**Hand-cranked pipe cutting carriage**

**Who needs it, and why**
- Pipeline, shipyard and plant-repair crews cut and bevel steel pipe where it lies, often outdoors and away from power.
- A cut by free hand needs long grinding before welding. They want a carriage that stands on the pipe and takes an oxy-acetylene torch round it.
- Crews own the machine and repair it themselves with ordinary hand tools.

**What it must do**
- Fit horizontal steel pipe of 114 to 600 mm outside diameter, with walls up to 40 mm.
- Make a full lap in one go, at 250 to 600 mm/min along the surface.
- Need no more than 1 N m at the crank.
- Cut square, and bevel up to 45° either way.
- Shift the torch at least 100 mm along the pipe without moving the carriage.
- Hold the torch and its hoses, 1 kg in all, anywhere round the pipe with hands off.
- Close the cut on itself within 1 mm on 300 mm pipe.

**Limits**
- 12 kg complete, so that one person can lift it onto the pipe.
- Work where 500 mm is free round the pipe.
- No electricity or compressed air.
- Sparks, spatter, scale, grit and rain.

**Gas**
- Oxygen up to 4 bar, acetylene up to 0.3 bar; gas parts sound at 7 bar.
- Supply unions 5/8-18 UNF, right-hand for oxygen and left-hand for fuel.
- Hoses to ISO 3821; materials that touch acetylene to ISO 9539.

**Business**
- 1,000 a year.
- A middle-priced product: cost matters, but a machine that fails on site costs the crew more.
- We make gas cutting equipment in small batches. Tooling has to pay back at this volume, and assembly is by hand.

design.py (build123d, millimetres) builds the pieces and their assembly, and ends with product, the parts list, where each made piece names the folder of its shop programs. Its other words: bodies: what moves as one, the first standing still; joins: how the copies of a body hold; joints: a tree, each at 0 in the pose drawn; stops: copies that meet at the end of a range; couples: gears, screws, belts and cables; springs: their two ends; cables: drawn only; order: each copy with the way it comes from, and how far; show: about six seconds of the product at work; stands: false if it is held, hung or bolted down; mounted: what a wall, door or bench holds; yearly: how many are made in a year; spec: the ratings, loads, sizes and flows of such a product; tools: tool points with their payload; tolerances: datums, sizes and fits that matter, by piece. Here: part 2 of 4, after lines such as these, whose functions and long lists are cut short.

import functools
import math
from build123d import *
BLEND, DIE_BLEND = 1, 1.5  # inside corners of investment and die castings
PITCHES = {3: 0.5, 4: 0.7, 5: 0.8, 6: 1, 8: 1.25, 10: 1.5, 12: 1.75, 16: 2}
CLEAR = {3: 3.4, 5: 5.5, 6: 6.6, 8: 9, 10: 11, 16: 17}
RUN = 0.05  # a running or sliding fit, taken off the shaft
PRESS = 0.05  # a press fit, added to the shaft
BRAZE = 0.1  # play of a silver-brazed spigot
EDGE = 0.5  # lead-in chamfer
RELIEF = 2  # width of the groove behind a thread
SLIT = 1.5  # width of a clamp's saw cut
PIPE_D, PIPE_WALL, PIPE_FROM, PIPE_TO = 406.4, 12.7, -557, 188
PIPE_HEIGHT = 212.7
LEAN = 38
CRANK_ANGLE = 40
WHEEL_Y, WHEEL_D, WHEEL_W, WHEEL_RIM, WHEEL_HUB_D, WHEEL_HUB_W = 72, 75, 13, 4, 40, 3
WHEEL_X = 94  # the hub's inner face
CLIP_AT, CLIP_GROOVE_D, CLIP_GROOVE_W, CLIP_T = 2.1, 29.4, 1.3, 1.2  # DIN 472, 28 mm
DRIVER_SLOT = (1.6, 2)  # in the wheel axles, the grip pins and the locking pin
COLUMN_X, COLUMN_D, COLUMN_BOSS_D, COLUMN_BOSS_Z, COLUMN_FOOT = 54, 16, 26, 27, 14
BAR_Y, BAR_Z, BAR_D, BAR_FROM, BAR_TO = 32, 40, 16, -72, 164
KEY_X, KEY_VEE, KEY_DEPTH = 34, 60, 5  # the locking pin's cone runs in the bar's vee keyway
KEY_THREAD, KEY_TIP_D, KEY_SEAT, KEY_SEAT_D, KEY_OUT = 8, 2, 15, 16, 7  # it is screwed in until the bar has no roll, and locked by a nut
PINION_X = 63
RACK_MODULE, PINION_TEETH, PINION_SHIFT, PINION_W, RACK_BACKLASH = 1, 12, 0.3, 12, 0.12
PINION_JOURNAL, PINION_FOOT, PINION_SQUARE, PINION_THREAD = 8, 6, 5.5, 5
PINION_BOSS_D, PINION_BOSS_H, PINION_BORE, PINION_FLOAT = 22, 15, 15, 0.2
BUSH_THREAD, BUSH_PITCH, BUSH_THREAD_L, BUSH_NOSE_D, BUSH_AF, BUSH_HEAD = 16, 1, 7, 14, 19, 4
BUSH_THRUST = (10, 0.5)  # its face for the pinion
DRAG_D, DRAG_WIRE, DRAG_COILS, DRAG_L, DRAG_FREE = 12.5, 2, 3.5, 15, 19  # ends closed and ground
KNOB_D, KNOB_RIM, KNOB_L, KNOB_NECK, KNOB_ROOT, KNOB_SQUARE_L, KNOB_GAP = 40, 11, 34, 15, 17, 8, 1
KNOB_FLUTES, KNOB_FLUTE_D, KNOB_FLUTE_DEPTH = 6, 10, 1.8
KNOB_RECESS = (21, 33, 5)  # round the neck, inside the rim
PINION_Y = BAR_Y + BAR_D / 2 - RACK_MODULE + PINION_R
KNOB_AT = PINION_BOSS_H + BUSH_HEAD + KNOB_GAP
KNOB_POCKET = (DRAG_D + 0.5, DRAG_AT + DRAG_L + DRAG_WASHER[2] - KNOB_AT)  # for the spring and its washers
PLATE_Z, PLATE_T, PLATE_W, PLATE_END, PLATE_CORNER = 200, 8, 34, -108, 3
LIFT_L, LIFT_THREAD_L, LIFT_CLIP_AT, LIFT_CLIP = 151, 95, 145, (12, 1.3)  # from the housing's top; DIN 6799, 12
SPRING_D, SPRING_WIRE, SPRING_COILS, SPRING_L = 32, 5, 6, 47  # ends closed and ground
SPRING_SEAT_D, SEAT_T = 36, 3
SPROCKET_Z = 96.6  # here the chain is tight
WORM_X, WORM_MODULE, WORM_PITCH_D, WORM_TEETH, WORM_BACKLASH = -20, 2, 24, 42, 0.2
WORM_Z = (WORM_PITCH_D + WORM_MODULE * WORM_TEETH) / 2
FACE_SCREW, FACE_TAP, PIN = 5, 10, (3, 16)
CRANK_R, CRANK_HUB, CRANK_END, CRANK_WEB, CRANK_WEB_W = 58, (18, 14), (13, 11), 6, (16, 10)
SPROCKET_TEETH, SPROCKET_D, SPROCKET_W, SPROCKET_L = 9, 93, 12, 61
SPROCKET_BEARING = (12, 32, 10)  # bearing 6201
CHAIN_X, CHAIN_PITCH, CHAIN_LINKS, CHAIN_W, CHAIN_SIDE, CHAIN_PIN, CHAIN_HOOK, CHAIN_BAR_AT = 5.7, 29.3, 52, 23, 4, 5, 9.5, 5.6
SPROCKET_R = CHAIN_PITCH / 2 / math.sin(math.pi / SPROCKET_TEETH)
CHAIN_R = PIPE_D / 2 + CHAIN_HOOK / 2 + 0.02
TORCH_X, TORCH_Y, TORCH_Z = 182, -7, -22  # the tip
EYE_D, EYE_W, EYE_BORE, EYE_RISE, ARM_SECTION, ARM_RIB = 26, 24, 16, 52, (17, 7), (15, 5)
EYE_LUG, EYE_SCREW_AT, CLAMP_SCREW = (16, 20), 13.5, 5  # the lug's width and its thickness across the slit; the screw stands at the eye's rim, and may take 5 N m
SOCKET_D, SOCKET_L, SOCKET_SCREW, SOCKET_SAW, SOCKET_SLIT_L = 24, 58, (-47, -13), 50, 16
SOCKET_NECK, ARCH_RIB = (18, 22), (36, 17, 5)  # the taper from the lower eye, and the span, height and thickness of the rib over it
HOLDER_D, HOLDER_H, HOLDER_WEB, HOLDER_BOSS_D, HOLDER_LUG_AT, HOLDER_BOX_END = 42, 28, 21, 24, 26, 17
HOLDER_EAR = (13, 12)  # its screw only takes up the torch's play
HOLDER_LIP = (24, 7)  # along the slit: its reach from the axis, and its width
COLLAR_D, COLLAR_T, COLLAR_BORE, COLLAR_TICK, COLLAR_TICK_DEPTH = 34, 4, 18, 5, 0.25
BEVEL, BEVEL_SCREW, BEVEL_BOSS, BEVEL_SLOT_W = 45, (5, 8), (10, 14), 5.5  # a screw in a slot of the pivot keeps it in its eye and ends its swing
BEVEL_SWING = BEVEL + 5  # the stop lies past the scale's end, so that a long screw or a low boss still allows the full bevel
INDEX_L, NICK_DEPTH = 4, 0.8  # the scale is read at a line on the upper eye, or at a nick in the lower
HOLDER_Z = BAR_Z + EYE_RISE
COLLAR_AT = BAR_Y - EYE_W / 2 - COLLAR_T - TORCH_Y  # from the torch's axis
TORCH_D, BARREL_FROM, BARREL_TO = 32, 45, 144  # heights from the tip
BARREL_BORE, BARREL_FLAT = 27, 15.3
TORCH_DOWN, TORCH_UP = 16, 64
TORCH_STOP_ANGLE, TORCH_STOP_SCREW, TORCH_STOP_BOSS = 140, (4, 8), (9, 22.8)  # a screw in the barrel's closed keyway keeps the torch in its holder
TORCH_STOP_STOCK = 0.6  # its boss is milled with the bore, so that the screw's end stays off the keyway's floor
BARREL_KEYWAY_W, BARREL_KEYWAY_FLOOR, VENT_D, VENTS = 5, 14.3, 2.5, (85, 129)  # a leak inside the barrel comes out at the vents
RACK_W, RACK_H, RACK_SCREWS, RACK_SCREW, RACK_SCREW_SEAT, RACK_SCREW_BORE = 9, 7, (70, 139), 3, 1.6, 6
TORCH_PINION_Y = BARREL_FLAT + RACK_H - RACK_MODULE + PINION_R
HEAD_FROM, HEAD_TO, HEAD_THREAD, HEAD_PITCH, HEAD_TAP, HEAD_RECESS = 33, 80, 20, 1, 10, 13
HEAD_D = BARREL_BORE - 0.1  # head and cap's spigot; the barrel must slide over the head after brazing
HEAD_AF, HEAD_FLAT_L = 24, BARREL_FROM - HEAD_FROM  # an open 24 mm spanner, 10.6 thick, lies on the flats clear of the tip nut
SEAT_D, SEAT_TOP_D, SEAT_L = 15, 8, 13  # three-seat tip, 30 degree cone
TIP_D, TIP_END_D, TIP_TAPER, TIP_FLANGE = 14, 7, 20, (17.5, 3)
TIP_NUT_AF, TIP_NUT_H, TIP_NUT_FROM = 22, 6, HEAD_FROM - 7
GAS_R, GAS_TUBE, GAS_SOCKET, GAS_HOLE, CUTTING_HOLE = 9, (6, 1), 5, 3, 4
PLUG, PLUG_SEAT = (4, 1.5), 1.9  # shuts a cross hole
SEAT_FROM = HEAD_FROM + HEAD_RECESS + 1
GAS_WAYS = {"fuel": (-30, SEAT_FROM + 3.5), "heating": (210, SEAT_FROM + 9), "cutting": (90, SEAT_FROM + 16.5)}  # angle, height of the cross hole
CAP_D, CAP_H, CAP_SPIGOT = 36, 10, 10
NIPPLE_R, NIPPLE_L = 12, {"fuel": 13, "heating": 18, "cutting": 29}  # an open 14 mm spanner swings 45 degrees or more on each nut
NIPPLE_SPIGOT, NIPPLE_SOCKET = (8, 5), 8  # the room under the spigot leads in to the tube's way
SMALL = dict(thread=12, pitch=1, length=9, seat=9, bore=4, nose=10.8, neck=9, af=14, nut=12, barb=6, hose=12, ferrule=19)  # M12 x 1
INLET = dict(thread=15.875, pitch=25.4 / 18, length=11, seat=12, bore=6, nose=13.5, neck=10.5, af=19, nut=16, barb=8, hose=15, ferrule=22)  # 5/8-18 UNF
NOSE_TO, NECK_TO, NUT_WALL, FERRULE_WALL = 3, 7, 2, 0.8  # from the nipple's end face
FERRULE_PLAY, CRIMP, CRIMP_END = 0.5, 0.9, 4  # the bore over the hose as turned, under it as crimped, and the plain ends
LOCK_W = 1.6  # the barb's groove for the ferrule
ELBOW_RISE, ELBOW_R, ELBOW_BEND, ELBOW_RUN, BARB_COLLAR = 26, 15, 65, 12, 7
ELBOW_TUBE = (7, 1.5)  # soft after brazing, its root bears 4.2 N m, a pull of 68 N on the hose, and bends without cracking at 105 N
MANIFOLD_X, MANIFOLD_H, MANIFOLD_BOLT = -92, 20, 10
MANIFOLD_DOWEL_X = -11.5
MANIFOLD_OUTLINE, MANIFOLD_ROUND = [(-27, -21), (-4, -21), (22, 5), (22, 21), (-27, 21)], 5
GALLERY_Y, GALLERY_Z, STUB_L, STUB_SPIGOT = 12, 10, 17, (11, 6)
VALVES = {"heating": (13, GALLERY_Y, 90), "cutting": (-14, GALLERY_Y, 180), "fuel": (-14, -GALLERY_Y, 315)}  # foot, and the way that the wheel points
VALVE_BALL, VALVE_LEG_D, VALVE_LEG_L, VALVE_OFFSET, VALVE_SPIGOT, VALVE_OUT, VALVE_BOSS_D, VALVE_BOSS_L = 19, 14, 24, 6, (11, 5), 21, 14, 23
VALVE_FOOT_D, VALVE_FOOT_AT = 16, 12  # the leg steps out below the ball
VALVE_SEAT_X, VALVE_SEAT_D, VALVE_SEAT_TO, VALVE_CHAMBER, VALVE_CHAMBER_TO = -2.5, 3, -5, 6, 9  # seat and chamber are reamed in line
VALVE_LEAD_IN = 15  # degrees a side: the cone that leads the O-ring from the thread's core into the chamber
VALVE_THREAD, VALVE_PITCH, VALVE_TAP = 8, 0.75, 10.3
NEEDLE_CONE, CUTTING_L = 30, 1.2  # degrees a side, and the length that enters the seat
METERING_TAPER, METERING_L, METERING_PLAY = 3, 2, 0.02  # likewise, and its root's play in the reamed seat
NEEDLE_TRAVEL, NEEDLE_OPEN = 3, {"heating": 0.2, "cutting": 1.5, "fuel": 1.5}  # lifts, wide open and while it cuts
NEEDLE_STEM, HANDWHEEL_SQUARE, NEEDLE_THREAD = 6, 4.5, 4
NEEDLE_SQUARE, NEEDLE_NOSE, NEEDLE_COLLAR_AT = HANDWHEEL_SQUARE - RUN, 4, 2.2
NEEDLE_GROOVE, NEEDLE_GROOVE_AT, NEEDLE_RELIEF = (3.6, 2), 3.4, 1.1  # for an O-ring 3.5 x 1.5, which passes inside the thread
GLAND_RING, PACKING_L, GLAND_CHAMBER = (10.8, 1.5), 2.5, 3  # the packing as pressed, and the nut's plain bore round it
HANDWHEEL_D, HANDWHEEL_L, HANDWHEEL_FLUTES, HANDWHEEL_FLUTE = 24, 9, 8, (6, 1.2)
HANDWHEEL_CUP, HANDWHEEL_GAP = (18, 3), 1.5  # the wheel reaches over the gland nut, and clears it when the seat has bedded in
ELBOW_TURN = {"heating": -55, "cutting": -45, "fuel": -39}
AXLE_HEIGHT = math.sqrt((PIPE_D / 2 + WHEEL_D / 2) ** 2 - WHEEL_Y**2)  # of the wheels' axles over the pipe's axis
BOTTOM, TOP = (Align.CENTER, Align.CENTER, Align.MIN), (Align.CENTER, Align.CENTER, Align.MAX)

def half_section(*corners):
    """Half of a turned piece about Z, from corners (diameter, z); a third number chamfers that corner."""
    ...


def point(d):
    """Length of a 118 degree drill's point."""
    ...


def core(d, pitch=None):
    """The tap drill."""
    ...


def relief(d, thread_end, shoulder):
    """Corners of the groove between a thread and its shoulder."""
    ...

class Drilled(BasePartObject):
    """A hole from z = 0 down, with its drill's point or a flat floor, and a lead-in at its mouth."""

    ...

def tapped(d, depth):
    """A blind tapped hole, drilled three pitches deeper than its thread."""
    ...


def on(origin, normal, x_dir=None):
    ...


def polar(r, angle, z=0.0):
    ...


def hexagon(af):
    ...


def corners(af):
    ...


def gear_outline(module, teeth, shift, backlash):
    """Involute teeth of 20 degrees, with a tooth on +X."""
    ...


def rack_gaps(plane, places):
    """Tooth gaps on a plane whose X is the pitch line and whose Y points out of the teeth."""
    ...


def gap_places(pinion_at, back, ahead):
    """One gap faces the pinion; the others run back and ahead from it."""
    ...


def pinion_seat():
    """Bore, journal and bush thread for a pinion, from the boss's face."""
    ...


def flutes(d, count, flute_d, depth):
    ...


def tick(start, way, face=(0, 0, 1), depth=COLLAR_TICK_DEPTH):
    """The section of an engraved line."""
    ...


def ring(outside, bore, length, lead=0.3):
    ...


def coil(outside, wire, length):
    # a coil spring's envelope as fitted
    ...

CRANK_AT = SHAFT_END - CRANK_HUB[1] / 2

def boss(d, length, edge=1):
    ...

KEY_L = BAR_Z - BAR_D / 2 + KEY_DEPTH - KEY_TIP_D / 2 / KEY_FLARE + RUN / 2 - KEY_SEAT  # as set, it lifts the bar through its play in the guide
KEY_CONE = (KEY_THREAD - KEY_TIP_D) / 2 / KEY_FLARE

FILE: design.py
def make_locking_pin():
    """z = 0 is the seat of its nut."""
    with BuildPart() as pin:
        revolve(half_section((0, -KEY_L), (KEY_TIP_D, -KEY_L), (KEY_THREAD, KEY_CONE - KEY_L), (KEY_THREAD, KEY_OUT, 0.8), (0, KEY_OUT)), Axis.Z)
        with Locations((0, 0, KEY_OUT)):
            Box(2 * KEY_THREAD, *DRIVER_SLOT, align=TOP, mode=Mode.SUBTRACT)
    return pin.part


PINION_TIP_D = RACK_MODULE * (PINION_TEETH + 2 + 2 * PINION_SHIFT)
PINION_SHOULDER = KNOB_AT + KNOB_L - KNOB_SQUARE_L
PINION_END = KNOB_AT + KNOB_L + 6


def pinion_blank():
    """z = 0 is the middle of the teeth."""
    half, journal, top = PINION_W / 2, PINION_JOURNAL - RUN, KNOB_AT + KNOB_L - EDGE
    with BuildPart() as blank:
        revolve(half_section((0, -half - PINION_FOOT), (journal, -half - PINION_FOOT, EDGE), (journal, -half), (PINION_TIP_D, -half), (PINION_TIP_D, half),
                             (journal, half),
                             (journal, top, EDGE), (PINION_THREAD, top), (PINION_THREAD, PINION_END, 0.6), (0, PINION_END)), Axis.Z)
    return blank.part


def make_pinion():
    with BuildPart() as pinion:
        add(pinion_blank())
        with BuildSketch():
            Circle(PINION_TIP_D)
            add(gear_outline(RACK_MODULE, PINION_TEETH, PINION_SHIFT, RACK_BACKLASH), mode=Mode.SUBTRACT)
        extrude(amount=PINION_W / 2, both=True, mode=Mode.SUBTRACT)
        with BuildSketch(Plane.XY.offset(PINION_SHOULDER)):
            Circle(PINION_JOURNAL)
            Rectangle(PINION_SQUARE - RUN, PINION_SQUARE - RUN, mode=Mode.SUBTRACT)
        extrude(amount=KNOB_SQUARE_L, mode=Mode.SUBTRACT)
    return pinion.part


def make_pinion_bush():
    """z = 0 seats on the boss; the drag spring draws the pinion against its nose."""
    nose, (thrust, step) = PINION_W / 2 - PINION_BOSS_H, BUSH_THRUST
    with BuildPart() as bush:
        revolve(half_section((PINION_JOURNAL, nose, 0.3), (thrust, nose), (thrust, nose + step), (BUSH_NOSE_D, nose + step),
                             (BUSH_NOSE_D, -BUSH_THREAD_L), (BUSH_THREAD, -BUSH_THREAD_L, 0.7),
                             (BUSH_THREAD, -2), (BUSH_THREAD - 1.5, -2), (BUSH_THREAD - 1.5, 0),
                             (corners(BUSH_AF), 0), (corners(BUSH_AF), BUSH_HEAD, 1.4), (PINION_JOURNAL, BUSH_HEAD)), Axis.Z)
        extrude(hexagon(BUSH_AF), 50, both=True, mode=Mode.INTERSECT)
    return bush.part


def make_drag_spring():
    return coil(DRAG_D, DRAG_WIRE, DRAG_L)


def knob_blank():
    (pocket_d, deep), bore = KNOB_POCKET, PINION_JOURNAL + 0.1
    with BuildPart() as blank:
        revolve(half_section((pocket_d, 0), (KNOB_NECK, 0, 0.3), (KNOB_ROOT, KNOB_L - KNOB_RIM), (KNOB_D, KNOB_L - KNOB_RIM, 1),
                             (KNOB_D, KNOB_L - 2.5), (KNOB_D - 3, KNOB_L - 1.3),
                             (KNOB_NECK, KNOB_L), (PINION_SQUARE, KNOB_L), (PINION_SQUARE, KNOB_L - KNOB_SQUARE_L),
                             (bore, KNOB_L - KNOB_SQUARE_L), (bore, deep), (pocket_d, deep)), Axis.Z)
    return blank.part


def make_knob():
    with BuildPart() as knob:
        add(knob_blank())
        extrude(flutes(KNOB_D, KNOB_FLUTES, KNOB_FLUTE_D, KNOB_FLUTE_DEPTH), KNOB_L, mode=Mode.SUBTRACT)
        Box(PINION_SQUARE, PINION_SQUARE, KNOB_L, align=BOTTOM, mode=Mode.SUBTRACT)
        inner, outer, deep = KNOB_RECESS
        with BuildSketch(Plane.XY.offset(KNOB_L - KNOB_RIM)):
            Circle(outer / 2)
            Circle(inner / 2, mode=Mode.SUBTRACT)
        extrude(amount=deep, mode=Mode.SUBTRACT)
    return knob.part


EYE_STOCK = STUB_STOCK = 0.8
SOCKET_DEPTH = SOCKET_L - TORCH_X + BAR_TO


def lug(plane, reach, wide, thick):
    """A clamp lug along the plane's X, for a screw along its Z."""
    with BuildPart() as ear:
        with BuildSketch(plane):
            Rectangle(reach, wide, align=(Align.MIN, Align.CENTER))
            with Locations((reach, 0)):
                Circle(wide / 2)
        extrude(amount=thick / 2, both=True)
        fillet([e for face in ear.faces().filter_by(plane) for e in face.edges()], BLEND)
    return ear.part


EYE_LUGS = [Plane((0, 0, EYE_RISE), (1, 0, 0), (0, 0, 1)), Plane((0, 0, 0), (0, 0, -1), (1, 0, 0))]
BEVEL_SEATS = [Plane((side * BEVEL_BOSS[1], 0, z), z_dir=(side, 0, 0)) for side, z in ((-1, EYE_RISE), (1, 0))]  # the stop screw goes with the holder to either eye


def clamp_eye():
    """About Y, with its lug on +X."""
    with BuildPart() as eye:
        with on((0, 0, 0), (0, 1, 0), (0, 0, 1)):
            add(boss(EYE_D, EYE_W + 2 * EYE_STOCK, 1.5))
        add(lug(Plane.XY, EYE_SCREW_AT, *EYE_LUG))
        fillet(eye.edges(Select.NEW), 2 * BLEND)
    return eye.part


def bar_socket():
    """Along -X from the lower eye, with its arched rib and its lug."""
    (neck, taper), (span, high, thick) = SOCKET_NECK, ARCH_RIB
    with BuildPart() as socket:
        with BuildSketch():
            with BuildLine():
                FilletPolyline((0, 0), (0, neck / 2), (-taper, SOCKET_D / 2), (-SOCKET_L, SOCKET_D / 2), (-SOCKET_L, 0), radius=1.5)
                Line((-SOCKET_L, 0), (0, 0))
            make_face()
        revolve(axis=Axis.X)
        with BuildPart() as rib:
            with BuildSketch(Plane.XZ):
                with BuildLine():
                    ThreePointArc((-1, neck / 4), (-span / 2, high), (-span, neck / 2))
                    Line((-span, neck / 2), (-1, neck / 4))
                make_face()
            extrude(amount=thick / 2, both=True)
            fillet(rib.edges().filter_by(GeomType.CIRCLE), 1.5)
        fillet(socket.edges(Select.NEW), BLEND)
        add(lug(Plane((SOCKET_SCREW[0], 0, 0), (0, -1, 0), (0, 0, 1)), -SOCKET_SCREW[1], *EYE_LUG))
        fillet(socket.edges(Select.NEW), BLEND)
    return socket.part


@functools.cache
def holder_base_casting():
    """Investment casting; the origin is the middle of the lower eye, on the bar's axis."""
    with BuildPart() as casting:
        with Locations(*EYE_LUGS):
            add(clamp_eye())
        with BuildSketch() as arm:
            SlotOverall(*ARM_SECTION)
            SlotOverall(*ARM_RIB, rotation=90)
            fillet([v for v in arm.vertices() if abs(abs(v.X) - ARM_RIB[1] / 2) + abs(abs(v.Y) - ARM_SECTION[1] / 2) < 0.01], 1.2 * BLEND)
        extrude(amount=EYE_RISE)
        fillet(casting.edges(Select.NEW), BLEND)
        with Locations(*BEVEL_SEATS):
            Cylinder(BEVEL_BOSS[0] / 2, BEVEL_BOSS[1], align=TOP)
        fillet(casting.edges(Select.NEW), 0.7 * BLEND)
        add(bar_socket())
        fillet(casting.edges(Select.NEW), 0.7 * BLEND)
    return casting.part


SOCKET_SAW_AT = (-SOCKET_L + SOCKET_SLIT_L, -SOCKET_SAW / 2 - 4)


def clamp_screw_hole(thick):
    """From the lug's face: clear to the slit, tapped beyond it."""
    Drilled(CLEAR[CLAMP_SCREW], thick / 2, flat=True)
    tapped(CLAMP_SCREW, thick + 2 * PITCHES[CLAMP_SCREW])


def make_holder_base():
    with BuildPart() as holder:
        add(holder_base_casting())
        for plane in EYE_LUGS:
            for way in (-1, 1):
                with on(plane.origin + (0, way * EYE_W / 2, 0), (0, way, 0)):
                    Cylinder(EYE_D / 2, 2, align=BOTTOM, mode=Mode.SUBTRACT)
                    Drilled(EYE_BORE, EYE_W, flat=True, lead=EDGE)
            with Locations(plane):
                Box(2 * EYE_D, 2 * EYE_W, SLIT, align=(Align.MIN, Align.CENTER, Align.CENTER), mode=Mode.SUBTRACT)
                with Locations((EYE_SCREW_AT, 0, EYE_LUG[1] / 2)):
                    clamp_screw_hole(EYE_LUG[1])
        with on((-SOCKET_L, 0, 0), (-1, 0, 0)):
            Drilled(BAR_D, SOCKET_DEPTH, flat=True, lead=EDGE)
        with BuildSketch():
            with Locations((SOCKET_SAW_AT[0] - SOCKET_L / 2, SOCKET_SAW_AT[1])):
                SlotCenterToCenter(SOCKET_L, SOCKET_SAW)
        extrude(amount=SLIT / 2, both=True, mode=Mode.SUBTRACT)
        with Locations((*SOCKET_SCREW, EYE_LUG[1] / 2)):
            clamp_screw_hole(EYE_LUG[1])
        with Locations(*BEVEL_SEATS):
            Drilled(BEVEL_SCREW[0], BEVEL_BOSS[1], flat=True)
        extrude(tick((0, INDEX_L - EYE_W / 2, EYE_RISE + EYE_D / 2), (0, -1, 0)), INDEX_L, mode=Mode.SUBTRACT)
        extrude(tick((EYE_BORE / 2 - 1, -EYE_W / 2, 0), (1, 0, 0), (0, -1, 0), NICK_DEPTH), (EYE_D - EYE_BORE) / 2 + 2, mode=Mode.SUBTRACT)
    return holder.part


HOLDER_LUG = Plane((0, 0, 0), (-1, 0, 0), (0, -1, 0))
STUB_END = COLLAR_AT + COLLAR_T + EYE_W
BEVEL_SLOT_AT = STUB_END - EYE_W / 2
BEVEL_TIP = (BEVEL_BOSS[1] - BEVEL_SCREW[1], 0.38 * BEVEL_SCREW[0])  # the rim of the stop screw's end: out from the pivot's axis, and aside
BEVEL_SLOT_FLOOR = BEVEL_TIP[0] * math.cos(math.radians(BEVEL_SWING)) - BEVEL_TIP[1] * math.sin(math.radians(BEVEL_SWING))  # it meets that rim at full swing
TORCH_STOP = Plane(polar(TORCH_STOP_BOSS[1], TORCH_STOP_ANGLE), (0, 0, 1), polar(1, TORCH_STOP_ANGLE))


@functools.cache
def torch_holder_casting():
    """Investment casting; the torch's axis is Z, the bevel's Y."""
    with BuildPart() as casting:
        add(boss(HOLDER_D, HOLDER_H, 1.5))
        with BuildPart() as web:  # round the rack
            with BuildSketch():
                Polygon((-HOLDER_D / 2 + 4, -10), (-9, -TORCH_PINION_Y), (9, -TORCH_PINION_Y), (PINION_BOSS_H - 1, -10), align=None)
            extrude(amount=HOLDER_WEB / 2, both=True)
            fillet(web.edges().filter_by(Plane.XY).filter_by(Axis.X, reverse=True), 2.5)
        fillet(casting.edges(Select.NEW), 1.5 * BLEND)
        with on(((PINION_BOSS_H + 1 - HOLDER_BOX_END) / 2, -TORCH_PINION_Y, 0), (1, 0, 0), (0, 1, 0)):
            add(boss(PINION_BOSS_D, PINION_BOSS_H + 1 + HOLDER_BOX_END, 0.9))
        fillet(casting.edges(Select.NEW), BLEND)
        for d, length in ((HOLDER_BOSS_D, COLLAR_AT), (COLLAR_BORE + 1, STUB_END)):
            with on((0, 0, 0), (0, 1, 0), (1, 0, 0)):
                Cylinder(d / 2, length + STUB_STOCK, align=BOTTOM)
            fillet(casting.edges(Select.NEW), 0.7 * BLEND)
        with Locations(TORCH_STOP.offset(TORCH_STOP_STOCK)):
            Cylinder(TORCH_STOP_BOSS[0] / 2, TORCH_STOP_BOSS[1], align=TOP)
        add(lug(HOLDER_LUG, HOLDER_LUG_AT, *HOLDER_EAR))
        fillet(casting.edges(Select.NEW), BLEND)
        with BuildSketch():
            with Locations((-HOLDER_LIP[0] / 2, 0)):
                RectangleRounded(*HOLDER_LIP, BLEND)
        extrude(amount=HOLDER_H / 2 - 1.5, both=True)
        Hole(TORCH_D / 2 - 1)
    return casting.part


def stub_section():
    return half_section((0, COLLAR_AT - 1), (HOLDER_BOSS_D + 4, COLLAR_AT - 1), (HOLDER_BOSS_D + 4, COLLAR_AT), (COLLAR_BORE + PRESS, COLLAR_AT),
                        (COLLAR_BORE + PRESS, COLLAR_AT + COLLAR_T - 0.2, 0.3),
                        (EYE_BORE - RUN, COLLAR_AT + COLLAR_T - 0.2), (EYE_BORE - RUN, STUB_END, 1), (0, STUB_END))


def stub_turning():
    """What the lathe takes off the holder's stub, about Z."""
    with BuildPart() as waste:
        with Locations((0, 0, COLLAR_AT)):
            Cylinder(HOLDER_BOSS_D / 2 + 1, STUB_END, align=BOTTOM)
        revolve(stub_section(), Axis.Z, mode=Mode.SUBTRACT)
    return waste.part


RACK_SLOT = (RACK_W + 0.3, BARREL_FLAT + RACK_H + 0.5)


def make_torch_holder():
    with BuildPart() as holder:
        add(torch_holder_casting())
        with on((0, 0, 0), (0, 1, 0)):
            add(stub_turning(), mode=Mode.SUBTRACT)
        with Locations((0, 0, HOLDER_H / 2)):
            Drilled(TORCH_D, HOLDER_H, flat=True, lead=EDGE)
        Box(*RACK_SLOT, 2 * HOLDER_H, align=(Align.CENTER, Align.MAX, Align.CENTER), mode=Mode.SUBTRACT)
        with on((PINION_BOSS_H, -TORCH_PINION_Y, 0), (1, 0, 0)):
            Cylinder(PINION_BOSS_D / 2 + 0.5, 2, align=BOTTOM, mode=Mode.SUBTRACT)
            pinion_seat()
        with Locations(HOLDER_LUG):
            Box(HOLDER_D, 2 * HOLDER_H, SLIT, align=(Align.MIN, Align.CENTER, Align.CENTER), mode=Mode.SUBTRACT)
            with Locations((HOLDER_LUG_AT, 0, HOLDER_EAR[1] / 2)):
                clamp_screw_hole(HOLDER_EAR[1])
        with Locations(TORCH_STOP):
            Cylinder(TORCH_STOP_BOSS[0] / 2 + BLEND, 2, align=BOTTOM, mode=Mode.SUBTRACT)
            Drilled(TORCH_STOP_SCREW[0], TORCH_STOP_BOSS[1], flat=True)
        with Locations(*[(side * (BEVEL_SLOT_FLOOR + EYE_BORE / 2), BEVEL_SLOT_AT) for side in (-1, 1)]):
            Box(EYE_BORE, BEVEL_SLOT_W, 2 * EYE_BORE, mode=Mode.SUBTRACT)  # for the stop screw of either eye
    return holder.part


def collar_ticks():
    """Angle and inner radius of each tick: every third is long. The upper eye reads them on top, the lower one at the side."""
    return [(90 + a, COLLAR_D / 2 - (3.5 if a % 15 == 0 else 2.2)) for a in range(-BEVEL, 90 + BEVEL + 1, COLLAR_TICK)]


def make_bevel_collar():
    with BuildPart() as collar:
        add(ring(COLLAR_D, COLLAR_BORE, COLLAR_T))
        for angle, start in collar_ticks():
            extrude(tick(polar(start, angle, COLLAR_T), polar(1, angle)), 5, mode=Mode.SUBTRACT)
    return collar.part


# ================================================================ torch: about Z, the tip's end on z = 0
BARREL_KEYWAY = (HOLDER_Z - TORCH_Z - TORCH_UP + (BARREL_KEYWAY_W - TORCH_STOP_SCREW[0]) / 2, HOLDER_Z - TORCH_Z + TORCH_DOWN + 1)  # its lower end stops the feed


def make_torch_barrel():
    """A vented sleeve that carries no gas: it slides over the brazed and tested inside, and the rack's screws hold it."""
    floor = Plane(polar(BARREL_KEYWAY_FLOOR, TORCH_STOP_ANGLE), TORCH_STOP.x_dir, TORCH_STOP.z_dir)
    with BuildPart() as barrel:
        with Locations((0, 0, BARREL_FROM)):
            add(ring(TORCH_D - RUN, BARREL_BORE, BARREL_TO - BARREL_FROM, EDGE))
        with Locations((0, -BARREL_FLAT, 0)):
            Box(TORCH_D, TORCH_D, 2 * BARREL_TO, align=(Align.CENTER, Align.MAX, Align.MIN), mode=Mode.SUBTRACT)  # seat of the rack
        for z in RACK_SCREWS:
            with on((0, -BARREL_FLAT, z), (0, -1, 0)):
                Drilled(CLEAR[RACK_SCREW], 5, flat=True)
        with BuildSketch(floor):
            with Locations((sum(BARREL_KEYWAY) / 2, 0)):
                SlotCenterToCenter(BARREL_KEYWAY[1] - BARREL_KEYWAY[0], BARREL_KEYWAY_W)
        extrude(amount=TORCH_D, mode=Mode.SUBTRACT)
        with Locations(floor):
            with Locations(*[(z, 0) for z in VENTS]):
                Drilled(VENT_D, 5, flat=True)
    return barrel.part


RACK_TAP = 5.5


def head_blank():
    top = GAS_WAYS["cutting"][1] + 2
    with BuildPart() as blank:
        revolve(half_section((HEAD_THREAD, HEAD_FROM), (HEAD_D, HEAD_FROM, 1), (HEAD_D, HEAD_TO, EDGE),
                             (0, HEAD_TO), (0, top + point(CUTTING_HOLE)), (CUTTING_HOLE, top),
                             (CUTTING_HOLE, SEAT_FROM + SEAT_L + 1), (SEAT_TOP_D, SEAT_FROM + SEAT_L + 1), (SEAT_TOP_D, SEAT_FROM + SEAT_L),
                             (SEAT_D, SEAT_FROM), (HEAD_THREAD - HEAD_PITCH, SEAT_FROM),
                             (HEAD_THREAD - HEAD_PITCH, HEAD_FROM + HEAD_TAP + 2), (HEAD_THREAD, HEAD_FROM + HEAD_TAP + 2)), Axis.Z)
    return blank.part


def make_torch_head():
    """Each gas goes down from its tube and across to its seat; a brazed plug shuts each cross hole, and the barrel covers the plugs."""
    with BuildPart() as head:
        add(head_blank())
        for angle, height in GAS_WAYS.values():
            with Locations(polar(GAS_R, angle, HEAD_TO)):
                Drilled(GAS_TUBE[0] + BRAZE, GAS_SOCKET, flat=True, lead=EDGE)
                Drilled(GAS_HOLE, HEAD_TO - height)
            with on(polar(HEAD_D / 2, angle, height), polar(1, angle)):
                Drilled(PLUG[0] + BRAZE, PLUG_SEAT)
                Drilled(GAS_HOLE - 0.5, HEAD_D / 2 - 1)
        with on((0, -HEAD_D / 2, RACK_SCREWS[0]), (0, -1, 0)):
            tapped(RACK_SCREW, RACK_TAP)
        with Locations(*[(0, side * (HEAD_AF + HEAD_D) / 2, HEAD_FROM) for side in (-1, 1)]):
            Box(HEAD_D, HEAD_D, HEAD_FLAT_L, align=BOTTOM, mode=Mode.SUBTRACT)  # a spanner holds the head while the tip nut is tightened
    return head.part


def make_gas_plug():
    with BuildPart() as plug:
        Cylinder(PLUG[0] / 2, PLUG[1], align=BOTTOM)
    return plug.part


def cap_blank():
    with BuildPart() as blank:
        revolve(half_section((0, BARREL_TO - CAP_SPIGOT), (HEAD_D, BARREL_TO - CAP_SPIGOT, EDGE), (HEAD_D, BARREL_TO), (CAP_D, BARREL_TO, EDGE),
                             (CAP_D, BARREL_TO + CAP_H, EDGE), (0, BARREL_TO + CAP_H)), Axis.Z)
    return blank.part


CAP_WAY_L = CAP_SPIGOT + CAP_H - NIPPLE_SOCKET + 1


def make_torch_cap():
    with BuildPart() as cap:
        add(cap_blank())
        for angle, _ in GAS_WAYS.values():
            with Locations(polar(NIPPLE_R, angle, BARREL_TO + CAP_H)):
                Drilled(NIPPLE_SPIGOT[0] + BRAZE, NIPPLE_SOCKET, flat=True)
            with on(polar(GAS_R, angle, BARREL_TO - CAP_SPIGOT), (0, 0, -1)):
                Drilled(GAS_TUBE[0] + BRAZE, GAS_SOCKET + 0.5, flat=True, lead=EDGE)
                Drilled(SMALL["bore"], CAP_WAY_L)
        with on((0, -HEAD_D / 2, RACK_SCREWS[1]), (0, -1, 0)):
            tapped(RACK_SCREW, RACK_TAP)
    return cap.part


GAS_TUBE_L = BARREL_TO - CAP_SPIGOT - HEAD_TO + 2 * GAS_SOCKET


def make_gas_tube():
    with BuildPart() as tube:
        Cylinder(GAS_TUBE[0] / 2, GAS_TUBE_L, align=BOTTOM)
        Hole(GAS_TUBE[0] / 2 - GAS_TUBE[1])
    return tube.part


RACK_TO = BARREL_TO - 0.5
RACK_GAPS = gap_places(HOLDER_Z - TORCH_Z, TORCH_UP + 3, TORCH_DOWN + 5)


def make_torch_rack():
    with BuildPart() as rack:
        with Locations((0, -BARREL_FLAT, BARREL_FROM)):
            Box(RACK_W, RACK_H, RACK_TO - BARREL_FROM, align=(Align.CENTER, Align.MAX, Align.MIN))
        extrude(rack_gaps(Plane((0, RACK_MODULE - BARREL_FLAT - RACK_H, 0), (0, 0, 1), (1, 0, 0)), RACK_GAPS), RACK_W, both=True, mode=Mode.SUBTRACT)
        for z in RACK_SCREWS:
            with on((0, -BARREL_FLAT - RACK_H, z), (0, -1, 0)):
                Drilled(RACK_SCREW_BORE, RACK_H - RACK_SCREW_SEAT, flat=True)
                Drilled(CLEAR[RACK_SCREW], RACK_H, flat=True)
    return rack.part


TIP_SHOULDER = SEAT_FROM - 1 - TIP_FLANGE[1]

def make_cutting_tip():
    """Bought: three seats, two galleries between them, six heating holes round the cutting bore."""
    cone = lambda z: SEAT_D - (SEAT_D - SEAT_TOP_D) * (z - SEAT_FROM) / SEAT_L
    galleries = [c for _, z in list(GAS_WAYS.values())[:2] for c in ((cone(z - 1.6), z - 1.6), (cone(z) - 3.4, z - 1.6), (cone(z) - 3.4, z + 1.6),
                                                                     (cone(z + 1.6), z + 1.6))]
    with BuildPart() as tip:
        revolve(half_section((1.4, 0), (TIP_END_D, 0), (TIP_D, TIP_TAPER), (TIP_D, TIP_SHOULDER), (TIP_FLANGE[0], TIP_SHOULDER), (TIP_FLANGE[0], SEAT_FROM - 1),
                             (SEAT_D, SEAT_FROM - 1), (SEAT_D, SEAT_FROM),
                             *galleries, (SEAT_TOP_D, SEAT_FROM + SEAT_L), (2.6, SEAT_FROM + SEAT_L), (2.6, TIP_TAPER), (1.4, TIP_TAPER - 2)), Axis.Z)
        heating = GAS_WAYS["heating"][1]
        for k in range(6):
            with on(polar(2.2, 60 * k), polar(1.1, 60 * k, heating) * -1):
                Drilled(1, heating, flat=True)
        for k in range(6):
            with on(polar(5.2, 60 * k, GAS_WAYS["fuel"][1]), polar(1, 60 * k)):
                Drilled(1, 2, flat=True)
    return tip.part


def make_tip_nut():
    hex_to = TIP_NUT_FROM + TIP_NUT_H
    with BuildPart() as nut:
        revolve(half_section((TIP_D + 0.2, TIP_NUT_FROM), (corners(TIP_NUT_AF), TIP_NUT_FROM, 1.6), (corners(TIP_NUT_AF), hex_to), (HEAD_THREAD - 1.5, hex_to),
                             (HEAD_THREAD - 1.5, hex_to + 2),
                             (HEAD_THREAD, hex_to + 2), (HEAD_THREAD, TIP_SHOULDER, 0.7), (TIP_D + 0.2, TIP_SHOULDER)), Axis.Z)
        extrude(hexagon(TIP_NUT_AF), 60, mode=Mode.INTERSECT)
    return nut.part


# ================================================================ unions: about Z, the nipple's end face on z = 0, the hose toward +Z
def cone_depth(d, size):
    """Where the 60 degree seat has that diameter."""
    return (d - size["seat"]) / 2 / math.tan(math.radians(30))


def thread_floor(size):
    return round(size["thread"] - 1.5 * size["pitch"], 1)


def nipple(size, length, spigot, slim=False):
    """Behind its thread a relief and a collar, or a slim stem that leaves room for a spanner on its neighbours."""
    d, groove, bore, end = size["thread"], thread_floor(size), size["bore"], -size["length"]
    stem = [(groove, -length)] if slim else [(groove, end - RELIEF), (d, end - RELIEF), (d, -length)]
    with BuildPart() as piece:
        revolve(half_section((size["seat"], 0), (d, 0, 0.7 * size["pitch"]), (d, end), (groove, end), *stem,
                             (spigot[0], -length), (spigot[0], -length - spigot[1], EDGE), (bore, -length - spigot[1]), (bore, cone_depth(bore, size))), Axis.Z)
    return piece.part


def nose_outline(size):
    tip = size["bore"] + 1.5
    return [(size["bore"], cone_depth(tip, size)), (tip, cone_depth(tip, size)), (size["nose"], cone_depth(size["nose"], size)), (size["nose"], NOSE_TO),
            (size["neck"], NOSE_TO), (size["neck"], NECK_TO)]


def barb_outline(size, start):
    """A groove that the ferrule locks in, then three ridges for the hose."""
    d, step = size["barb"], (size["ferrule"] - 7) / 3
    ridges = [c for k in range(3) for c in ((d + 0.6, start + 3 + k * step), (d - 0.2, start + 2.6 + (k + 1) * step))]
    return [(d, start), (d, start + LOCK_W), (d + 0.8, start + LOCK_W), (d + 0.8, start + 2.4), *ridges, (size["bore"], ridges[-1][1])]


def tail(size):
    with BuildPart() as piece:
        revolve(half_section(*nose_outline(size), *barb_outline(size, NECK_TO)), Axis.Z)
    return piece.part


def nut_thread(size):
    """The threaded length of a union nut; the tap's lead runs on in the plain bore."""
    return size["nut"] - NUT_WALL - size.get("plain", 1.5 * size["pitch"] + 0.3)


def union_nut(size, hole, notch=False):
    top, across = NOSE_TO + NUT_WALL, corners(size["af"])
    low, edge = top - size["nut"], (across - size["af"]) / 2
    with BuildPart() as nut:
        revolve(half_section((size["thread"], low), (across, low, edge), (across, top, edge), (hole, top), (hole, NOSE_TO),
                             (core(size["thread"], size["pitch"]), NOSE_TO),
                             (core(size["thread"], size["pitch"]), low + nut_thread(size)), (size["thread"], low + nut_thread(size))), Axis.Z)
        extrude(hexagon(size["af"]), 50, both=True, mode=Mode.INTERSECT)
        if notch:  # marks a left-hand thread
            with BuildSketch(Plane.XY.offset(top - size["nut"] / 2)):
                Circle(across)
                Circle(size["af"] / 2 + 0.3, mode=Mode.SUBTRACT)
            extrude(amount=1, both=True, mode=Mode.SUBTRACT)
    return nut.part


def ferrule(size, crimped=True):
    """Crimping closes its end into the barb's groove, and squeezes the hose's wall by a quarter on the ridges."""
    bore, length = size["hose"] + FERRULE_PLAY, size["ferrule"]
    hole, edge = (size["barb"], 1.1) if crimped else (size["barb"] + 0.9, 0.7)
    outside, waist = bore + 2 * FERRULE_WALL, size["hose"] - CRIMP
    band = lambda d, drawn_in: [(d, CRIMP_END), (drawn_in, CRIMP_END + 1), (drawn_in, length - CRIMP_END - 1), (d, length - CRIMP_END)] if crimped else []
    with BuildPart() as cup:
        revolve(half_section((hole, 0), (outside, 0, edge), *band(outside, math.sqrt(waist**2 + outside**2 - bore**2)), (outside, length),
                             (bore, length), *band(bore, waist)[::-1], (bore, 1.5), (hole, 1.5)), Axis.Z)
    return cup.part


def make_fuel_nipple():
    return nipple(SMALL, NIPPLE_L["fuel"], NIPPLE_SPIGOT, slim=True)


def make_short_nipple():
    return nipple(SMALL, NIPPLE_L["heating"], NIPPLE_SPIGOT, slim=True)


def make_long_nipple():
    return nipple(SMALL, NIPPLE_L["cutting"], NIPPLE_SPIGOT, slim=True)


def make_oxygen_inlet():
    return nipple(INLET, STUB_L, STUB_SPIGOT)


def make_fuel_inlet():
    return nipple(INLET, STUB_L, STUB_SPIGOT)


def make_hose_tail():
    return tail(SMALL)


def make_inlet_tail():
    return tail(INLET)


def make_union_nut():
    return union_nut(SMALL, SMALL["neck"] + 0.2)


def make_fuel_union_nut():
    return union_nut(SMALL, SMALL["neck"] + 0.2, notch=True)


def make_oxygen_nut():
    return union_nut(INLET, INLET["neck"] + 0.3)


def make_fuel_nut():
    return union_nut(INLET, INLET["neck"] + 0.3, notch=True)


def make_ferrule():
    return ferrule(SMALL)


def make_inlet_ferrule():
    return ferrule(INLET)


def make_elbow_nose():
    socket = ELBOW_TUBE[0] + BRAZE
    with BuildPart() as nose:
        revolve(half_section(*nose_outline(SMALL), (socket, NECK_TO), (socket, NECK_TO - GAS_SOCKET), (SMALL["bore"], NECK_TO - GAS_SOCKET)), Axis.Z)
    return nose.part


def make_elbow_barb():
    """z = 0 is the end of the elbow's tube."""
    socket, top = ELBOW_TUBE[0] + BRAZE, BARB_COLLAR - GAS_SOCKET
    with BuildPart() as barb:
        revolve(half_section((SMALL["bore"], 0), (socket, 0), (socket, -GAS_SOCKET), (SMALL["neck"], -GAS_SOCKET), (SMALL["neck"], top),
                             *barb_outline(SMALL, top)), Axis.Z)
    return barb.part


ELBOW_LEG = ELBOW_R * math.tan(math.radians(ELBOW_BEND / 2))
ELBOW_WAY = Vector(0, 0, 1).rotate(Axis.Y, ELBOW_BEND)
ELBOW_END = Vector(0, 0, ELBOW_RISE + ELBOW_LEG) + ELBOW_WAY * (ELBOW_LEG + ELBOW_RUN)


def make_elbow():
    with BuildPart() as elbow:
        with BuildLine(Plane.XZ):
            FilletPolyline((0, 0), (0, ELBOW_RISE + ELBOW_LEG), (ELBOW_END.X, ELBOW_END.Z), radius=ELBOW_R)
        with BuildSketch():
            Circle(ELBOW_TUBE[0] / 2)
            Circle(ELBOW_TUBE[0] / 2 - ELBOW_TUBE[1], mode=Mode.SUBTRACT)
        sweep()
    return elbow.part


# ================================================================ manifold and valves
def manifold_outline():
    with BuildSketch() as outline:
        Polygon(*MANIFOLD_OUTLINE, align=None)
        fillet([v for v in outline.vertices() if v.X > MANIFOLD_OUTLINE[0][0]], MANIFOLD_ROUND)
    return outline.sketch


MANIFOLD_FACE = MANIFOLD_OUTLINE[0][0]
GALLERIES = [(GALLERY_Y, VALVES["heating"][0]), (-GALLERY_Y, VALVES["fuel"][0])]  # oxygen passes under two valves, fuel under one
MANIFOLD_DOWEL_DEPTH = 9


def make_manifold():
    with BuildPart() as manifold:
        extrude(manifold_outline(), MANIFOLD_H)
        chamfer(manifold.edges().group_by(Axis.Z)[-1], 1)
        Hole(MANIFOLD_BOLT / 2)
        with on((MANIFOLD_DOWEL_X, 0, 0), (0, 0, -1)):
            Drilled(PIN[0], MANIFOLD_DOWEL_DEPTH)
        for y, end in GALLERIES:
            with on((MANIFOLD_FACE, y, GALLERY_Z), (-1, 0, 0)):
                Drilled(STUB_SPIGOT[0] + BRAZE, STUB_SPIGOT[1] + 0.3, flat=True)
                Drilled(INLET["bore"], end + 2.5 - MANIFOLD_FACE)
        with Locations(*[(x, y, MANIFOLD_H) for x, y, _ in VALVES.values()]):
            Drilled(VALVE_SPIGOT[0] + BRAZE, VALVE_SPIGOT[1] + 0.3, flat=True)
            Drilled(SMALL["bore"], MANIFOLD_H - GALLERY_Z)
    return manifold.part


VALVE_STOCK, VALVE_OUT_THREAD, VALVE_GLAND_THREAD = 1, 8, 7
VALVE_CORE_TO = VALVE_CHAMBER_TO + (core(VALVE_THREAD, VALVE_PITCH) - VALVE_CHAMBER) / 2 / math.tan(math.radians(VALVE_LEAD_IN))


@functools.cache
def valve_forging():
    """Parted on y = 0. The needle lies along X, the outlet on Z, the inlet leg beside it."""
    with BuildPart() as forging:
        with Locations((-VALVE_OFFSET / 2, 0, 0)):
            Sphere(VALVE_BALL / 2 + 1, rotation=(90, 45, 0))
        for start, way, d, length in (((0, 0, 0), (1, 0, 0), VALVE_BOSS_D, VALVE_BOSS_L), ((0, 0, 0), (0, 0, 1), VALVE_BOSS_D + 0.2, VALVE_OUT),
                                      ((-VALVE_OFFSET, 0, 0), (0, 0, -1), VALVE_LEG_D + 0.4, VALVE_LEG_L + VALVE_SPIGOT[1])):
            with on(start, way):
                add(stalk(d, length + VALVE_STOCK))
        with on((-VALVE_OFFSET, 0, -VALVE_FOOT_AT), (0, 0, -1)):
            add(valve_foot())
    return forging.part


def valve_foot():
    step, length = (VALVE_FOOT_D - VALVE_LEG_D) / 2, VALVE_LEG_L - VALVE_FOOT_AT + VALVE_STOCK
    with BuildPart() as foot:
        revolve(half_section((0, 0), (VALVE_LEG_D, 0), (VALVE_FOOT_D, step), (VALVE_FOOT_D, length - step), (VALVE_LEG_D, length), (0, length)), Axis.Z)
    return foot.part


def stalk(d, length):
    """A round arm of a forging, its end domed for draft."""
    with BuildPart() as arm:
        revolve(half_section((0, 0), (d, 0), (d, length - 0.5), (d - 2, length + 0.2), (0, length + 1)), Axis.Z)
    return arm.part


def valve_cuts():
    """What the lathe takes off each arm, about that arm's own Z: the plane, and one outline for inside and outside."""
    d, groove, far = SMALL["thread"], thread_floor(SMALL), VALVE_BOSS_D + 4
    leg, spigot, drill = VALVE_LEG_L + VALVE_SPIGOT[1], VALVE_SPIGOT[0], core(VALVE_THREAD, VALVE_PITCH)
    thread = lambda end, start: [(d, end - start), (groove, end - start), (groove, end - start - RELIEF), (far, end - start - RELIEF), (far, end + 4), (0, end + 4)]
    outlet = [(0, 0), (SMALL["bore"], point(SMALL["bore"])), (SMALL["bore"], VALVE_OUT + cone_depth(SMALL["bore"], SMALL)), (SMALL["seat"], VALVE_OUT),
              (d, VALVE_OUT, 0.7), *thread(VALVE_OUT, VALVE_OUT_THREAD)]
    needle = [(0, VALVE_SEAT_TO - point(VALVE_SEAT_D)), (VALVE_SEAT_D, VALVE_SEAT_TO), (VALVE_SEAT_D, VALVE_SEAT_X), (VALVE_CHAMBER, VALVE_SEAT_X),
              (VALVE_CHAMBER, VALVE_CHAMBER_TO), (drill, VALVE_CORE_TO), (drill, VALVE_BOSS_L - VALVE_TAP), (VALVE_THREAD, VALVE_BOSS_L - VALVE_TAP),
              (VALVE_THREAD, VALVE_BOSS_L), (d, VALVE_BOSS_L, 0.7), *thread(VALVE_BOSS_L, VALVE_GLAND_THREAD)]
    inlet = [(0, -2 - point(SMALL["bore"])), (SMALL["bore"], -2), (SMALL["bore"], leg), (spigot, leg, EDGE), (spigot, VALVE_LEG_L), (far, VALVE_LEG_L),
             (far, leg + 4), (0, leg + 4)]
    return {"outlet": (Plane.XY, outlet), "needle": (Plane((0, 0, 0), (0, 1, 0), (1, 0, 0)), needle),
            "inlet": (Plane((-VALVE_OFFSET, 0, 0), (1, 0, 0), (0, 0, -1)), inlet)}


def make_valve_body():
    with BuildPart() as body:
        add(valve_forging())
        for plane, outline in valve_cuts().values():
            revolve(plane * half_section(*outline), Axis(plane.origin, plane.z_dir), mode=Mode.SUBTRACT)
    return body.part


def make_fuel_valve_body():
    """The same forging, with a left-hand outlet."""
    return make_valve_body()


NEEDLE_SHOULDER = VALVE_BOSS_L - NEEDLE_TRAVEL  # it meets the gland ring when the valve is wide open
NEEDLE_THREAD_FROM = VALVE_BOSS_L - VALVE_TAP + 0.5
PACKING_AT = VALVE_BOSS_L + GLAND_RING[1]
HANDWHEEL_AT = PACKING_AT + PACKING_L + NUT_WALL + HANDWHEEL_GAP  # the floor of its cup
HANDWHEEL_HUB_L = HANDWHEEL_L - HANDWHEEL_CUP[1]
NEEDLE_END = HANDWHEEL_AT + HANDWHEEL_HUB_L + 4


def needle_blank(metering):
    """About Z, with the body's sizes when the valve is shut."""
    flare = lambda angle: 2 * math.tan(math.radians(angle))
    cone = lambda d: (d, VALVE_SEAT_X + (d - VALVE_SEAT_D) / flare(NEEDLE_CONE))
    if metering:
        root = cone(VALVE_SEAT_D - METERING_PLAY)
        nose = [(root[0] - flare(METERING_TAPER) * METERING_L, root[1] - METERING_L, 0.3), root]
    else:
        nose = [(*cone(VALVE_SEAT_D - flare(NEEDLE_CONE) * CUTTING_L), 0.3)]
    collar, (groove, wide), top = VALVE_CHAMBER - 0.1, NEEDLE_GROOVE, HANDWHEEL_AT + HANDWHEEL_HUB_L - EDGE
    with BuildPart() as blank:
        revolve(half_section((0, nose[0][1]), *nose, cone(NEEDLE_NOSE), (NEEDLE_NOSE, NEEDLE_COLLAR_AT), (collar, NEEDLE_COLLAR_AT, 0.4),
                             (collar, NEEDLE_GROOVE_AT), (groove, NEEDLE_GROOVE_AT), (groove, NEEDLE_GROOVE_AT + wide), (collar, NEEDLE_GROOVE_AT + wide),
                             (collar, NEEDLE_THREAD_FROM), (VALVE_THREAD, NEEDLE_THREAD_FROM + 1), (VALVE_THREAD, NEEDLE_SHOULDER),
                             (NEEDLE_STEM, NEEDLE_SHOULDER), (NEEDLE_STEM, top, 0.4),
                             *relief(NEEDLE_THREAD, top + NEEDLE_RELIEF, top)[::-1], (NEEDLE_THREAD, NEEDLE_END, EDGE), (0, NEEDLE_END)), Axis.Z)
    return blank.part


def squared_needle(metering):
    with BuildPart() as needle:
        add(needle_blank(metering))
        with BuildSketch(Plane.XY.offset(HANDWHEEL_AT)):
            Circle(NEEDLE_STEM)
            Rectangle(NEEDLE_SQUARE, NEEDLE_SQUARE, mode=Mode.SUBTRACT)
        extrude(amount=HANDWHEEL_HUB_L, mode=Mode.SUBTRACT)
    return needle.part


def make_valve_needle():
    return squared_needle(metering=False)


def make_metering_needle():
    return squared_needle(metering=True)


def make_gland_ring():
    (outside, thick), bore = GLAND_RING, NEEDLE_STEM + 0.1
    with BuildPart() as disc:
        revolve(half_section((bore, 0), (outside, 0), (outside, thick, 0.2), (bore, thick, 0.2)), Axis.Z)
    return disc.part


GLAND = dict(SMALL, plain=GLAND_CHAMBER)


def make_gland_nut():
    return union_nut(GLAND, NEEDLE_STEM + 0.1)


def handwheel_blank():
    """z = 0 is the floor of its cup."""
    cup, deep = HANDWHEEL_CUP
    with BuildPart() as blank:
        revolve(half_section((HANDWHEEL_SQUARE, 0), (cup, 0), (cup, -deep), (HANDWHEEL_D, -deep, 0.8), (HANDWHEEL_D, HANDWHEEL_HUB_L, 1.2),
                             (HANDWHEEL_SQUARE, HANDWHEEL_HUB_L)), Axis.Z)
    return blank.part


def make_handwheel():
    with BuildPart() as wheel:
        add(handwheel_blank())
        extrude(flutes(HANDWHEEL_D, HANDWHEEL_FLUTES, *HANDWHEEL_FLUTE), HANDWHEEL_L, both=True, mode=Mode.SUBTRACT)
        Box(HANDWHEEL_SQUARE, HANDWHEEL_SQUARE, HANDWHEEL_L, align=BOTTOM, mode=Mode.SUBTRACT)
    return wheel.part


# ================================================================ bought parts
def make_pipe():
    with BuildPart() as pipe:
        with BuildSketch(Plane.YZ.offset(PIPE_FROM)):
            Circle(PIPE_D / 2)
            Circle(PIPE_D / 2 - PIPE_WALL, mode=Mode.SUBTRACT)
        extrude(amount=PIPE_TO - PIPE_FROM)
    return pipe.part


def chain_pins():
    """The pins' places (y, z) about the pipe's axis: four on the sprocket, then a straight run and the pipe, alike on both sides."""
    centre = Vector(0, AXLE_HEIGHT + SPROCKET_Z)
    side = [centre + polar(SPROCKET_R, 90 - k * 180 / SPROCKET_TEETH) for k in (1, 3)]
    last = side[-1]
    run = math.sqrt(last.length**2 - CHAIN_R**2)
    touch = math.atan2(last.Y, last.X) - math.acos(CHAIN_R / last.length)
    way = (polar(CHAIN_R, math.degrees(touch)) - last).normalized()
    straight = math.floor(run / CHAIN_PITCH)
    side += [last + way * k * CHAIN_PITCH for k in range(1, straight + 1)]
    step = math.degrees(2 * math.asin(CHAIN_PITCH / 2 / CHAIN_R))
    side += [polar(CHAIN_R, -90 + (k + 0.5) * step) for k in range(CHAIN_LINKS // 2 - len(side))][::-1]
    return side + [Vector(-p.X, p.Y) for p in side[::-1]]


def chain_link():
    """Its end bar lies on the origin, its hook one pitch along X."""
    # the hook is open on one side, to part the chain, and is drawn as a closed eye
    bar = CHAIN_PITCH - CHAIN_BAR_AT
    hook = CHAIN_W - 2 * CHAIN_SIDE - 0.8
    with BuildPart() as link:
        with BuildSketch():
            with Locations((bar / 2, 0)):
                SlotCenterToCenter(bar, CHAIN_PIN)
        extrude(amount=CHAIN_W / 2, both=True)
        with Locations((bar / 2, 0)):
            Box(bar, 2 * CHAIN_PIN, CHAIN_W - 2 * CHAIN_SIDE, mode=Mode.SUBTRACT)
        with Locations((0, 0), (bar, 0)):
            Cylinder(CHAIN_PIN / 2, CHAIN_W)
        with Locations((CHAIN_PITCH, 0)):
            Cylinder(CHAIN_HOOK / 2, hook)
            Cylinder(CHAIN_PIN / 2 + 0.25, CHAIN_W, mode=Mode.SUBTRACT)
    return link.part.solid()


def make_chain():
    link, pins = chain_link(), chain_pins()
    places = [Plane((CHAIN_X, p.X, p.Y), (0, (q - p).X, (q - p).Y), (1, 0, 0)).location for p, q in zip(pins, pins[1:] + pins[:1])]
    return Part(Compound([link.moved(place) for place in places]).wrapped)


def bearing_rings(bore, outside, width):
    # with two metal shields against the sparks; balls and shields are drawn in one with the outer ring
    split = bore + 0.32 * (outside - bore)
    return ring(split, bore, width), ring(outside, split + 0.2, width)


def cap_screw(d, length):
    head, key = {3: (5.5, 2.5), 4: (7, 3), 5: (8.5, 4), 6: (10, 5), 8: (13, 6)}[d]
    with BuildPart() as screw:
        revolve(half_section((0, -length), (d, -length, 0.12 * d), (d, 0), (head, 0), (head, d, 0.1 * d), (0, d)), Axis.Z)
        extrude(Plane.XY.offset(d) * hexagon(key), -0.55 * d, mode=Mode.SUBTRACT)
    return screw.part


def set_screw(d, length):
    with BuildPart() as screw:
        revolve(half_section((0, -length), (d, -length, 0.6), (d, 0), (0, 0)), Axis.Z)
        extrude(hexagon(d / 2), -0.45 * d, mode=Mode.SUBTRACT)
    return screw.part


def hex_head(af, high):
    edge = (corners(af) - af) / 2
    with BuildPart() as head:
        revolve(half_section((0, 0), (af, 0), (corners(af), 0.8 * edge), (corners(af), high - 0.8 * edge), (af, high), (0, high)), Axis.Z)
        extrude(hexagon(af), high, mode=Mode.INTERSECT)
    return head.part


def hex_nut(d):
    with BuildPart() as nut:
        add(hex_head(*{4: (7, 3.2), 8: (13, 4), 10: (16, 8.4), 12: (18, 10.8)}[d]))
        Hole(d / 2)
    return nut.part


def hex_bolt(d, length):
    with BuildPart() as bolt:
        add(hex_head(16, 6.4))
        revolve(half_section((0, -length), (d, -length, 0.6), (d, 0), (0, 0)), Axis.Z)
    return bolt.part


def dome_nut():
    with BuildPart() as nut:
        add(hex_head(8, 4))
        Cylinder(3.8, 6.2, align=BOTTOM)
        with Locations((0, 0, 6.2)):
            Sphere(3.8)
        Cylinder(PINION_THREAD / 2, 6, align=BOTTOM, mode=Mode.SUBTRACT)
    return nut.part


def washer(bore, outside, thick):
    with BuildPart() as disc:
        Cylinder(outside / 2, thick, align=BOTTOM)
        Hole(bore / 2)
    return disc.part


def wing_nut(thread, span, high, boss, nose, deep, wing):
    with BuildPart() as nut:
        for side in (-1, 1):
            with BuildSketch(Plane.XZ):
                with Locations((side * (span / 2 - 0.3 * high), 0.7 * high)):
                    Circle(0.3 * high)
                with Locations((side * nose * 0.38, 0.5 * deep)):
                    Circle(0.36 * deep)
                make_hull()
            extrude(amount=wing / 2, both=True)
        fillet(nut.edges().group_by(Axis.Y)[0] + nut.edges().group_by(Axis.Y)[-1], 0.3 * wing)
        Cone(boss / 2, nose / 2, deep, align=BOTTOM)
        Cylinder(thread / 2, 3 * high, mode=Mode.SUBTRACT)
    return nut.part


def spring_pin(d, length):
    """ISO 8752, from z = 0 down."""
    wall, taper = {3: (0.6, 0.6), 4: (0.8, 0.75)}[d]
    with BuildPart() as pin:
        Cylinder(d / 2, length, align=TOP)
        chamfer(pin.edges().filter_by(GeomType.CIRCLE), taper, wall / 2)
        Hole(d / 2 - wall)
        with Locations((0, -d / 2, 0)):
            Box(0.12 * d, d, length, align=TOP, mode=Mode.SUBTRACT)
    return pin.part


def bore_circlip():
    """DIN 472, 28 x 1.2."""
    outer, band, ear, hole, gap = CLIP_GROOVE_D / 2, 2.9, 4.8, 2, 5.4
    reach, across = outer - ear + hole, gap / 2 + hole
    turn = math.asin(across / reach)
    with BuildPart() as clip:
        with BuildSketch():
            Circle(outer + band)
            with Locations((0, -0.2 * band)):
                Circle(outer - 0.8 * band, mode=Mode.SUBTRACT)
            with Locations(Rot(Z=math.degrees(turn))):
                with Locations((-gap / 4, -outer)):
                    Rectangle(2 * hole + gap / 2, 2 * ear)
            mirror(about=Plane.YZ)
            Circle(outer, mode=Mode.INTERSECT)
            Rectangle(gap, 2 * outer, align=(Align.CENTER, Align.MAX), mode=Mode.SUBTRACT)
            with Locations(*[(side * across, -reach * math.cos(turn)) for side in (-1, 1)]):
                Circle(hole / 2, mode=Mode.SUBTRACT)
        extrude(amount=CLIP_T)
    return clip.part


def e_clip():
    """DIN 6799, 12."""
    groove, thick = LIFT_CLIP
    with BuildPart() as clip:
        with BuildSketch():
            Circle(11.5)
            Circle(groove / 2, mode=Mode.SUBTRACT)
            Rectangle(12, 0.85 * groove, align=(Align.MIN, Align.CENTER), mode=Mode.SUBTRACT)
        extrude(amount=thick)
    return clip.part


def o_ring(bore, cord):
    with BuildPart() as seal:
        Torus((bore + cord) / 2, cord / 2)
    return seal.part


# ================================================================ places
PIPE_AXIS = Pos(0, 0, PIPE_HEIGHT) * Rot(X=LEAN)
CARRIAGE = PIPE_AXIS * Pos(0, 0, AXLE_HEIGHT)
HOUSING = CARRIAGE * Pos(0, 0, SPROCKET_Z)
HOLDER_BASE = CARRIAGE * Pos(TORCH_X, BAR_Y, BAR_Z)
HOLDER = CARRIAGE * Pos(TORCH_X, TORCH_Y, HOLDER_Z)
TORCH = CARRIAGE * Pos(TORCH_X, TORCH_Y, TORCH_Z)
MANIFOLD = CARRIAGE * Pos(MANIFOLD_X, 0, PLATE_Z + PLATE_T)
X, Y, Z = Vector(1, 0, 0), Vector(0, 1, 0), Vector(0, 0, 1)


def at(frame, origin, z_dir=Z, x_dir=None):
    return frame * Plane(origin=origin, x_dir=x_dir, z_dir=z_dir).location


def up(z):
    return Pos(0, 0, z)


WHEELS = [at(CARRIAGE, (sx * WHEEL_X, sy * WHEEL_Y, 0), X * sx, Y) for sx, sy in ((1, -1), (-1, -1), (1, 1), (-1, 1))]
WHEEL_BEARING_AT = CLIP_AT + CLIP_GROOVE_W
COLUMNS = [CARRIAGE * Pos(side * COLUMN_X, 0, 0) for side in (1, -1)]
SPROCKET = at(HOUSING, (0, 0, 0), X, Z)
SPROCKET_BEARINGS = [SPROCKET * up(-SPROCKET_L / 2), SPROCKET * up(SPROCKET_L / 2 - SPROCKET_BEARING[2])]
WORM = at(HOUSING, (WORM_X, 0, WORM_Z), Y, -Z)
SHAFT = WORM * Rot(Z=CRANK_ANGLE - 90)  # its X is the near crank's arm
CRANKS = [at(SHAFT, (0, 0, -CRANK_AT), -Z, X), at(SHAFT, (0, 0, CRANK_AT), Z, -X)]
GRIPS = [crank * Pos(CRANK_R, 0, CRANK_END[1] / 2) for crank in CRANKS]
FACE_SIDES = (-1, 1)
KEY = at(CARRIAGE, (KEY_X, BAR_Y, KEY_SEAT), -Z)
PINIONS = [at(CARRIAGE, (PINION_X, PINION_Y, BAR_Z), Z, -Y), at(HOLDER, (0, -TORCH_PINION_Y, 0), X, Y)]
SPRING_Z = PLATE_Z + PLATE_T + SEAT_T
NUT_Z = SPRING_Z + SPRING_L + SEAT_T
VALVE_PLACES = [MANIFOLD * Pos(x, y, MANIFOLD_H + VALVE_LEG_L) * Rot(Z=turn) * Pos(VALVE_OFFSET, 0, 0) for x, y, turn in VALVES.values()]
GLANDS = [at(valve, (0, 0, 0), X, Y) for valve in VALVE_PLACES]
NEEDLES = [gland * up(NEEDLE_OPEN[gas]) for gland, gas in zip(GLANDS, VALVES)]
OUTLETS = [valve * up(VALVE_OUT) * Rot(Z=ELBOW_TURN[gas] - turn) for valve, (gas, (_, _, turn)) in zip(VALVE_PLACES, VALVES.items())]
ELBOWS = [outlet * up(NECK_TO - GAS_SOCKET) for outlet in OUTLETS]
BARBS = [at(elbow, ELBOW_END, ELBOW_WAY) for elbow in ELBOWS]
TORCH_INLETS = [TORCH * Pos(polar(NIPPLE_R, GAS_WAYS[gas][0], BARREL_TO + CAP_H + NIPPLE_L[gas])) * Rot(Z=GAS_WAYS[gas][0] + 30) for gas in VALVES]
INLETS = [at(MANIFOLD, (MANIFOLD_FACE - STUB_L, y, GALLERY_Z), -X, Z) for y, _ in GALLERIES]
PLUGS = [at(TORCH, polar(HEAD_D / 2 - PLUG_SEAT, angle, height), polar(1, angle)) for angle, height in GAS_WAYS.values()]
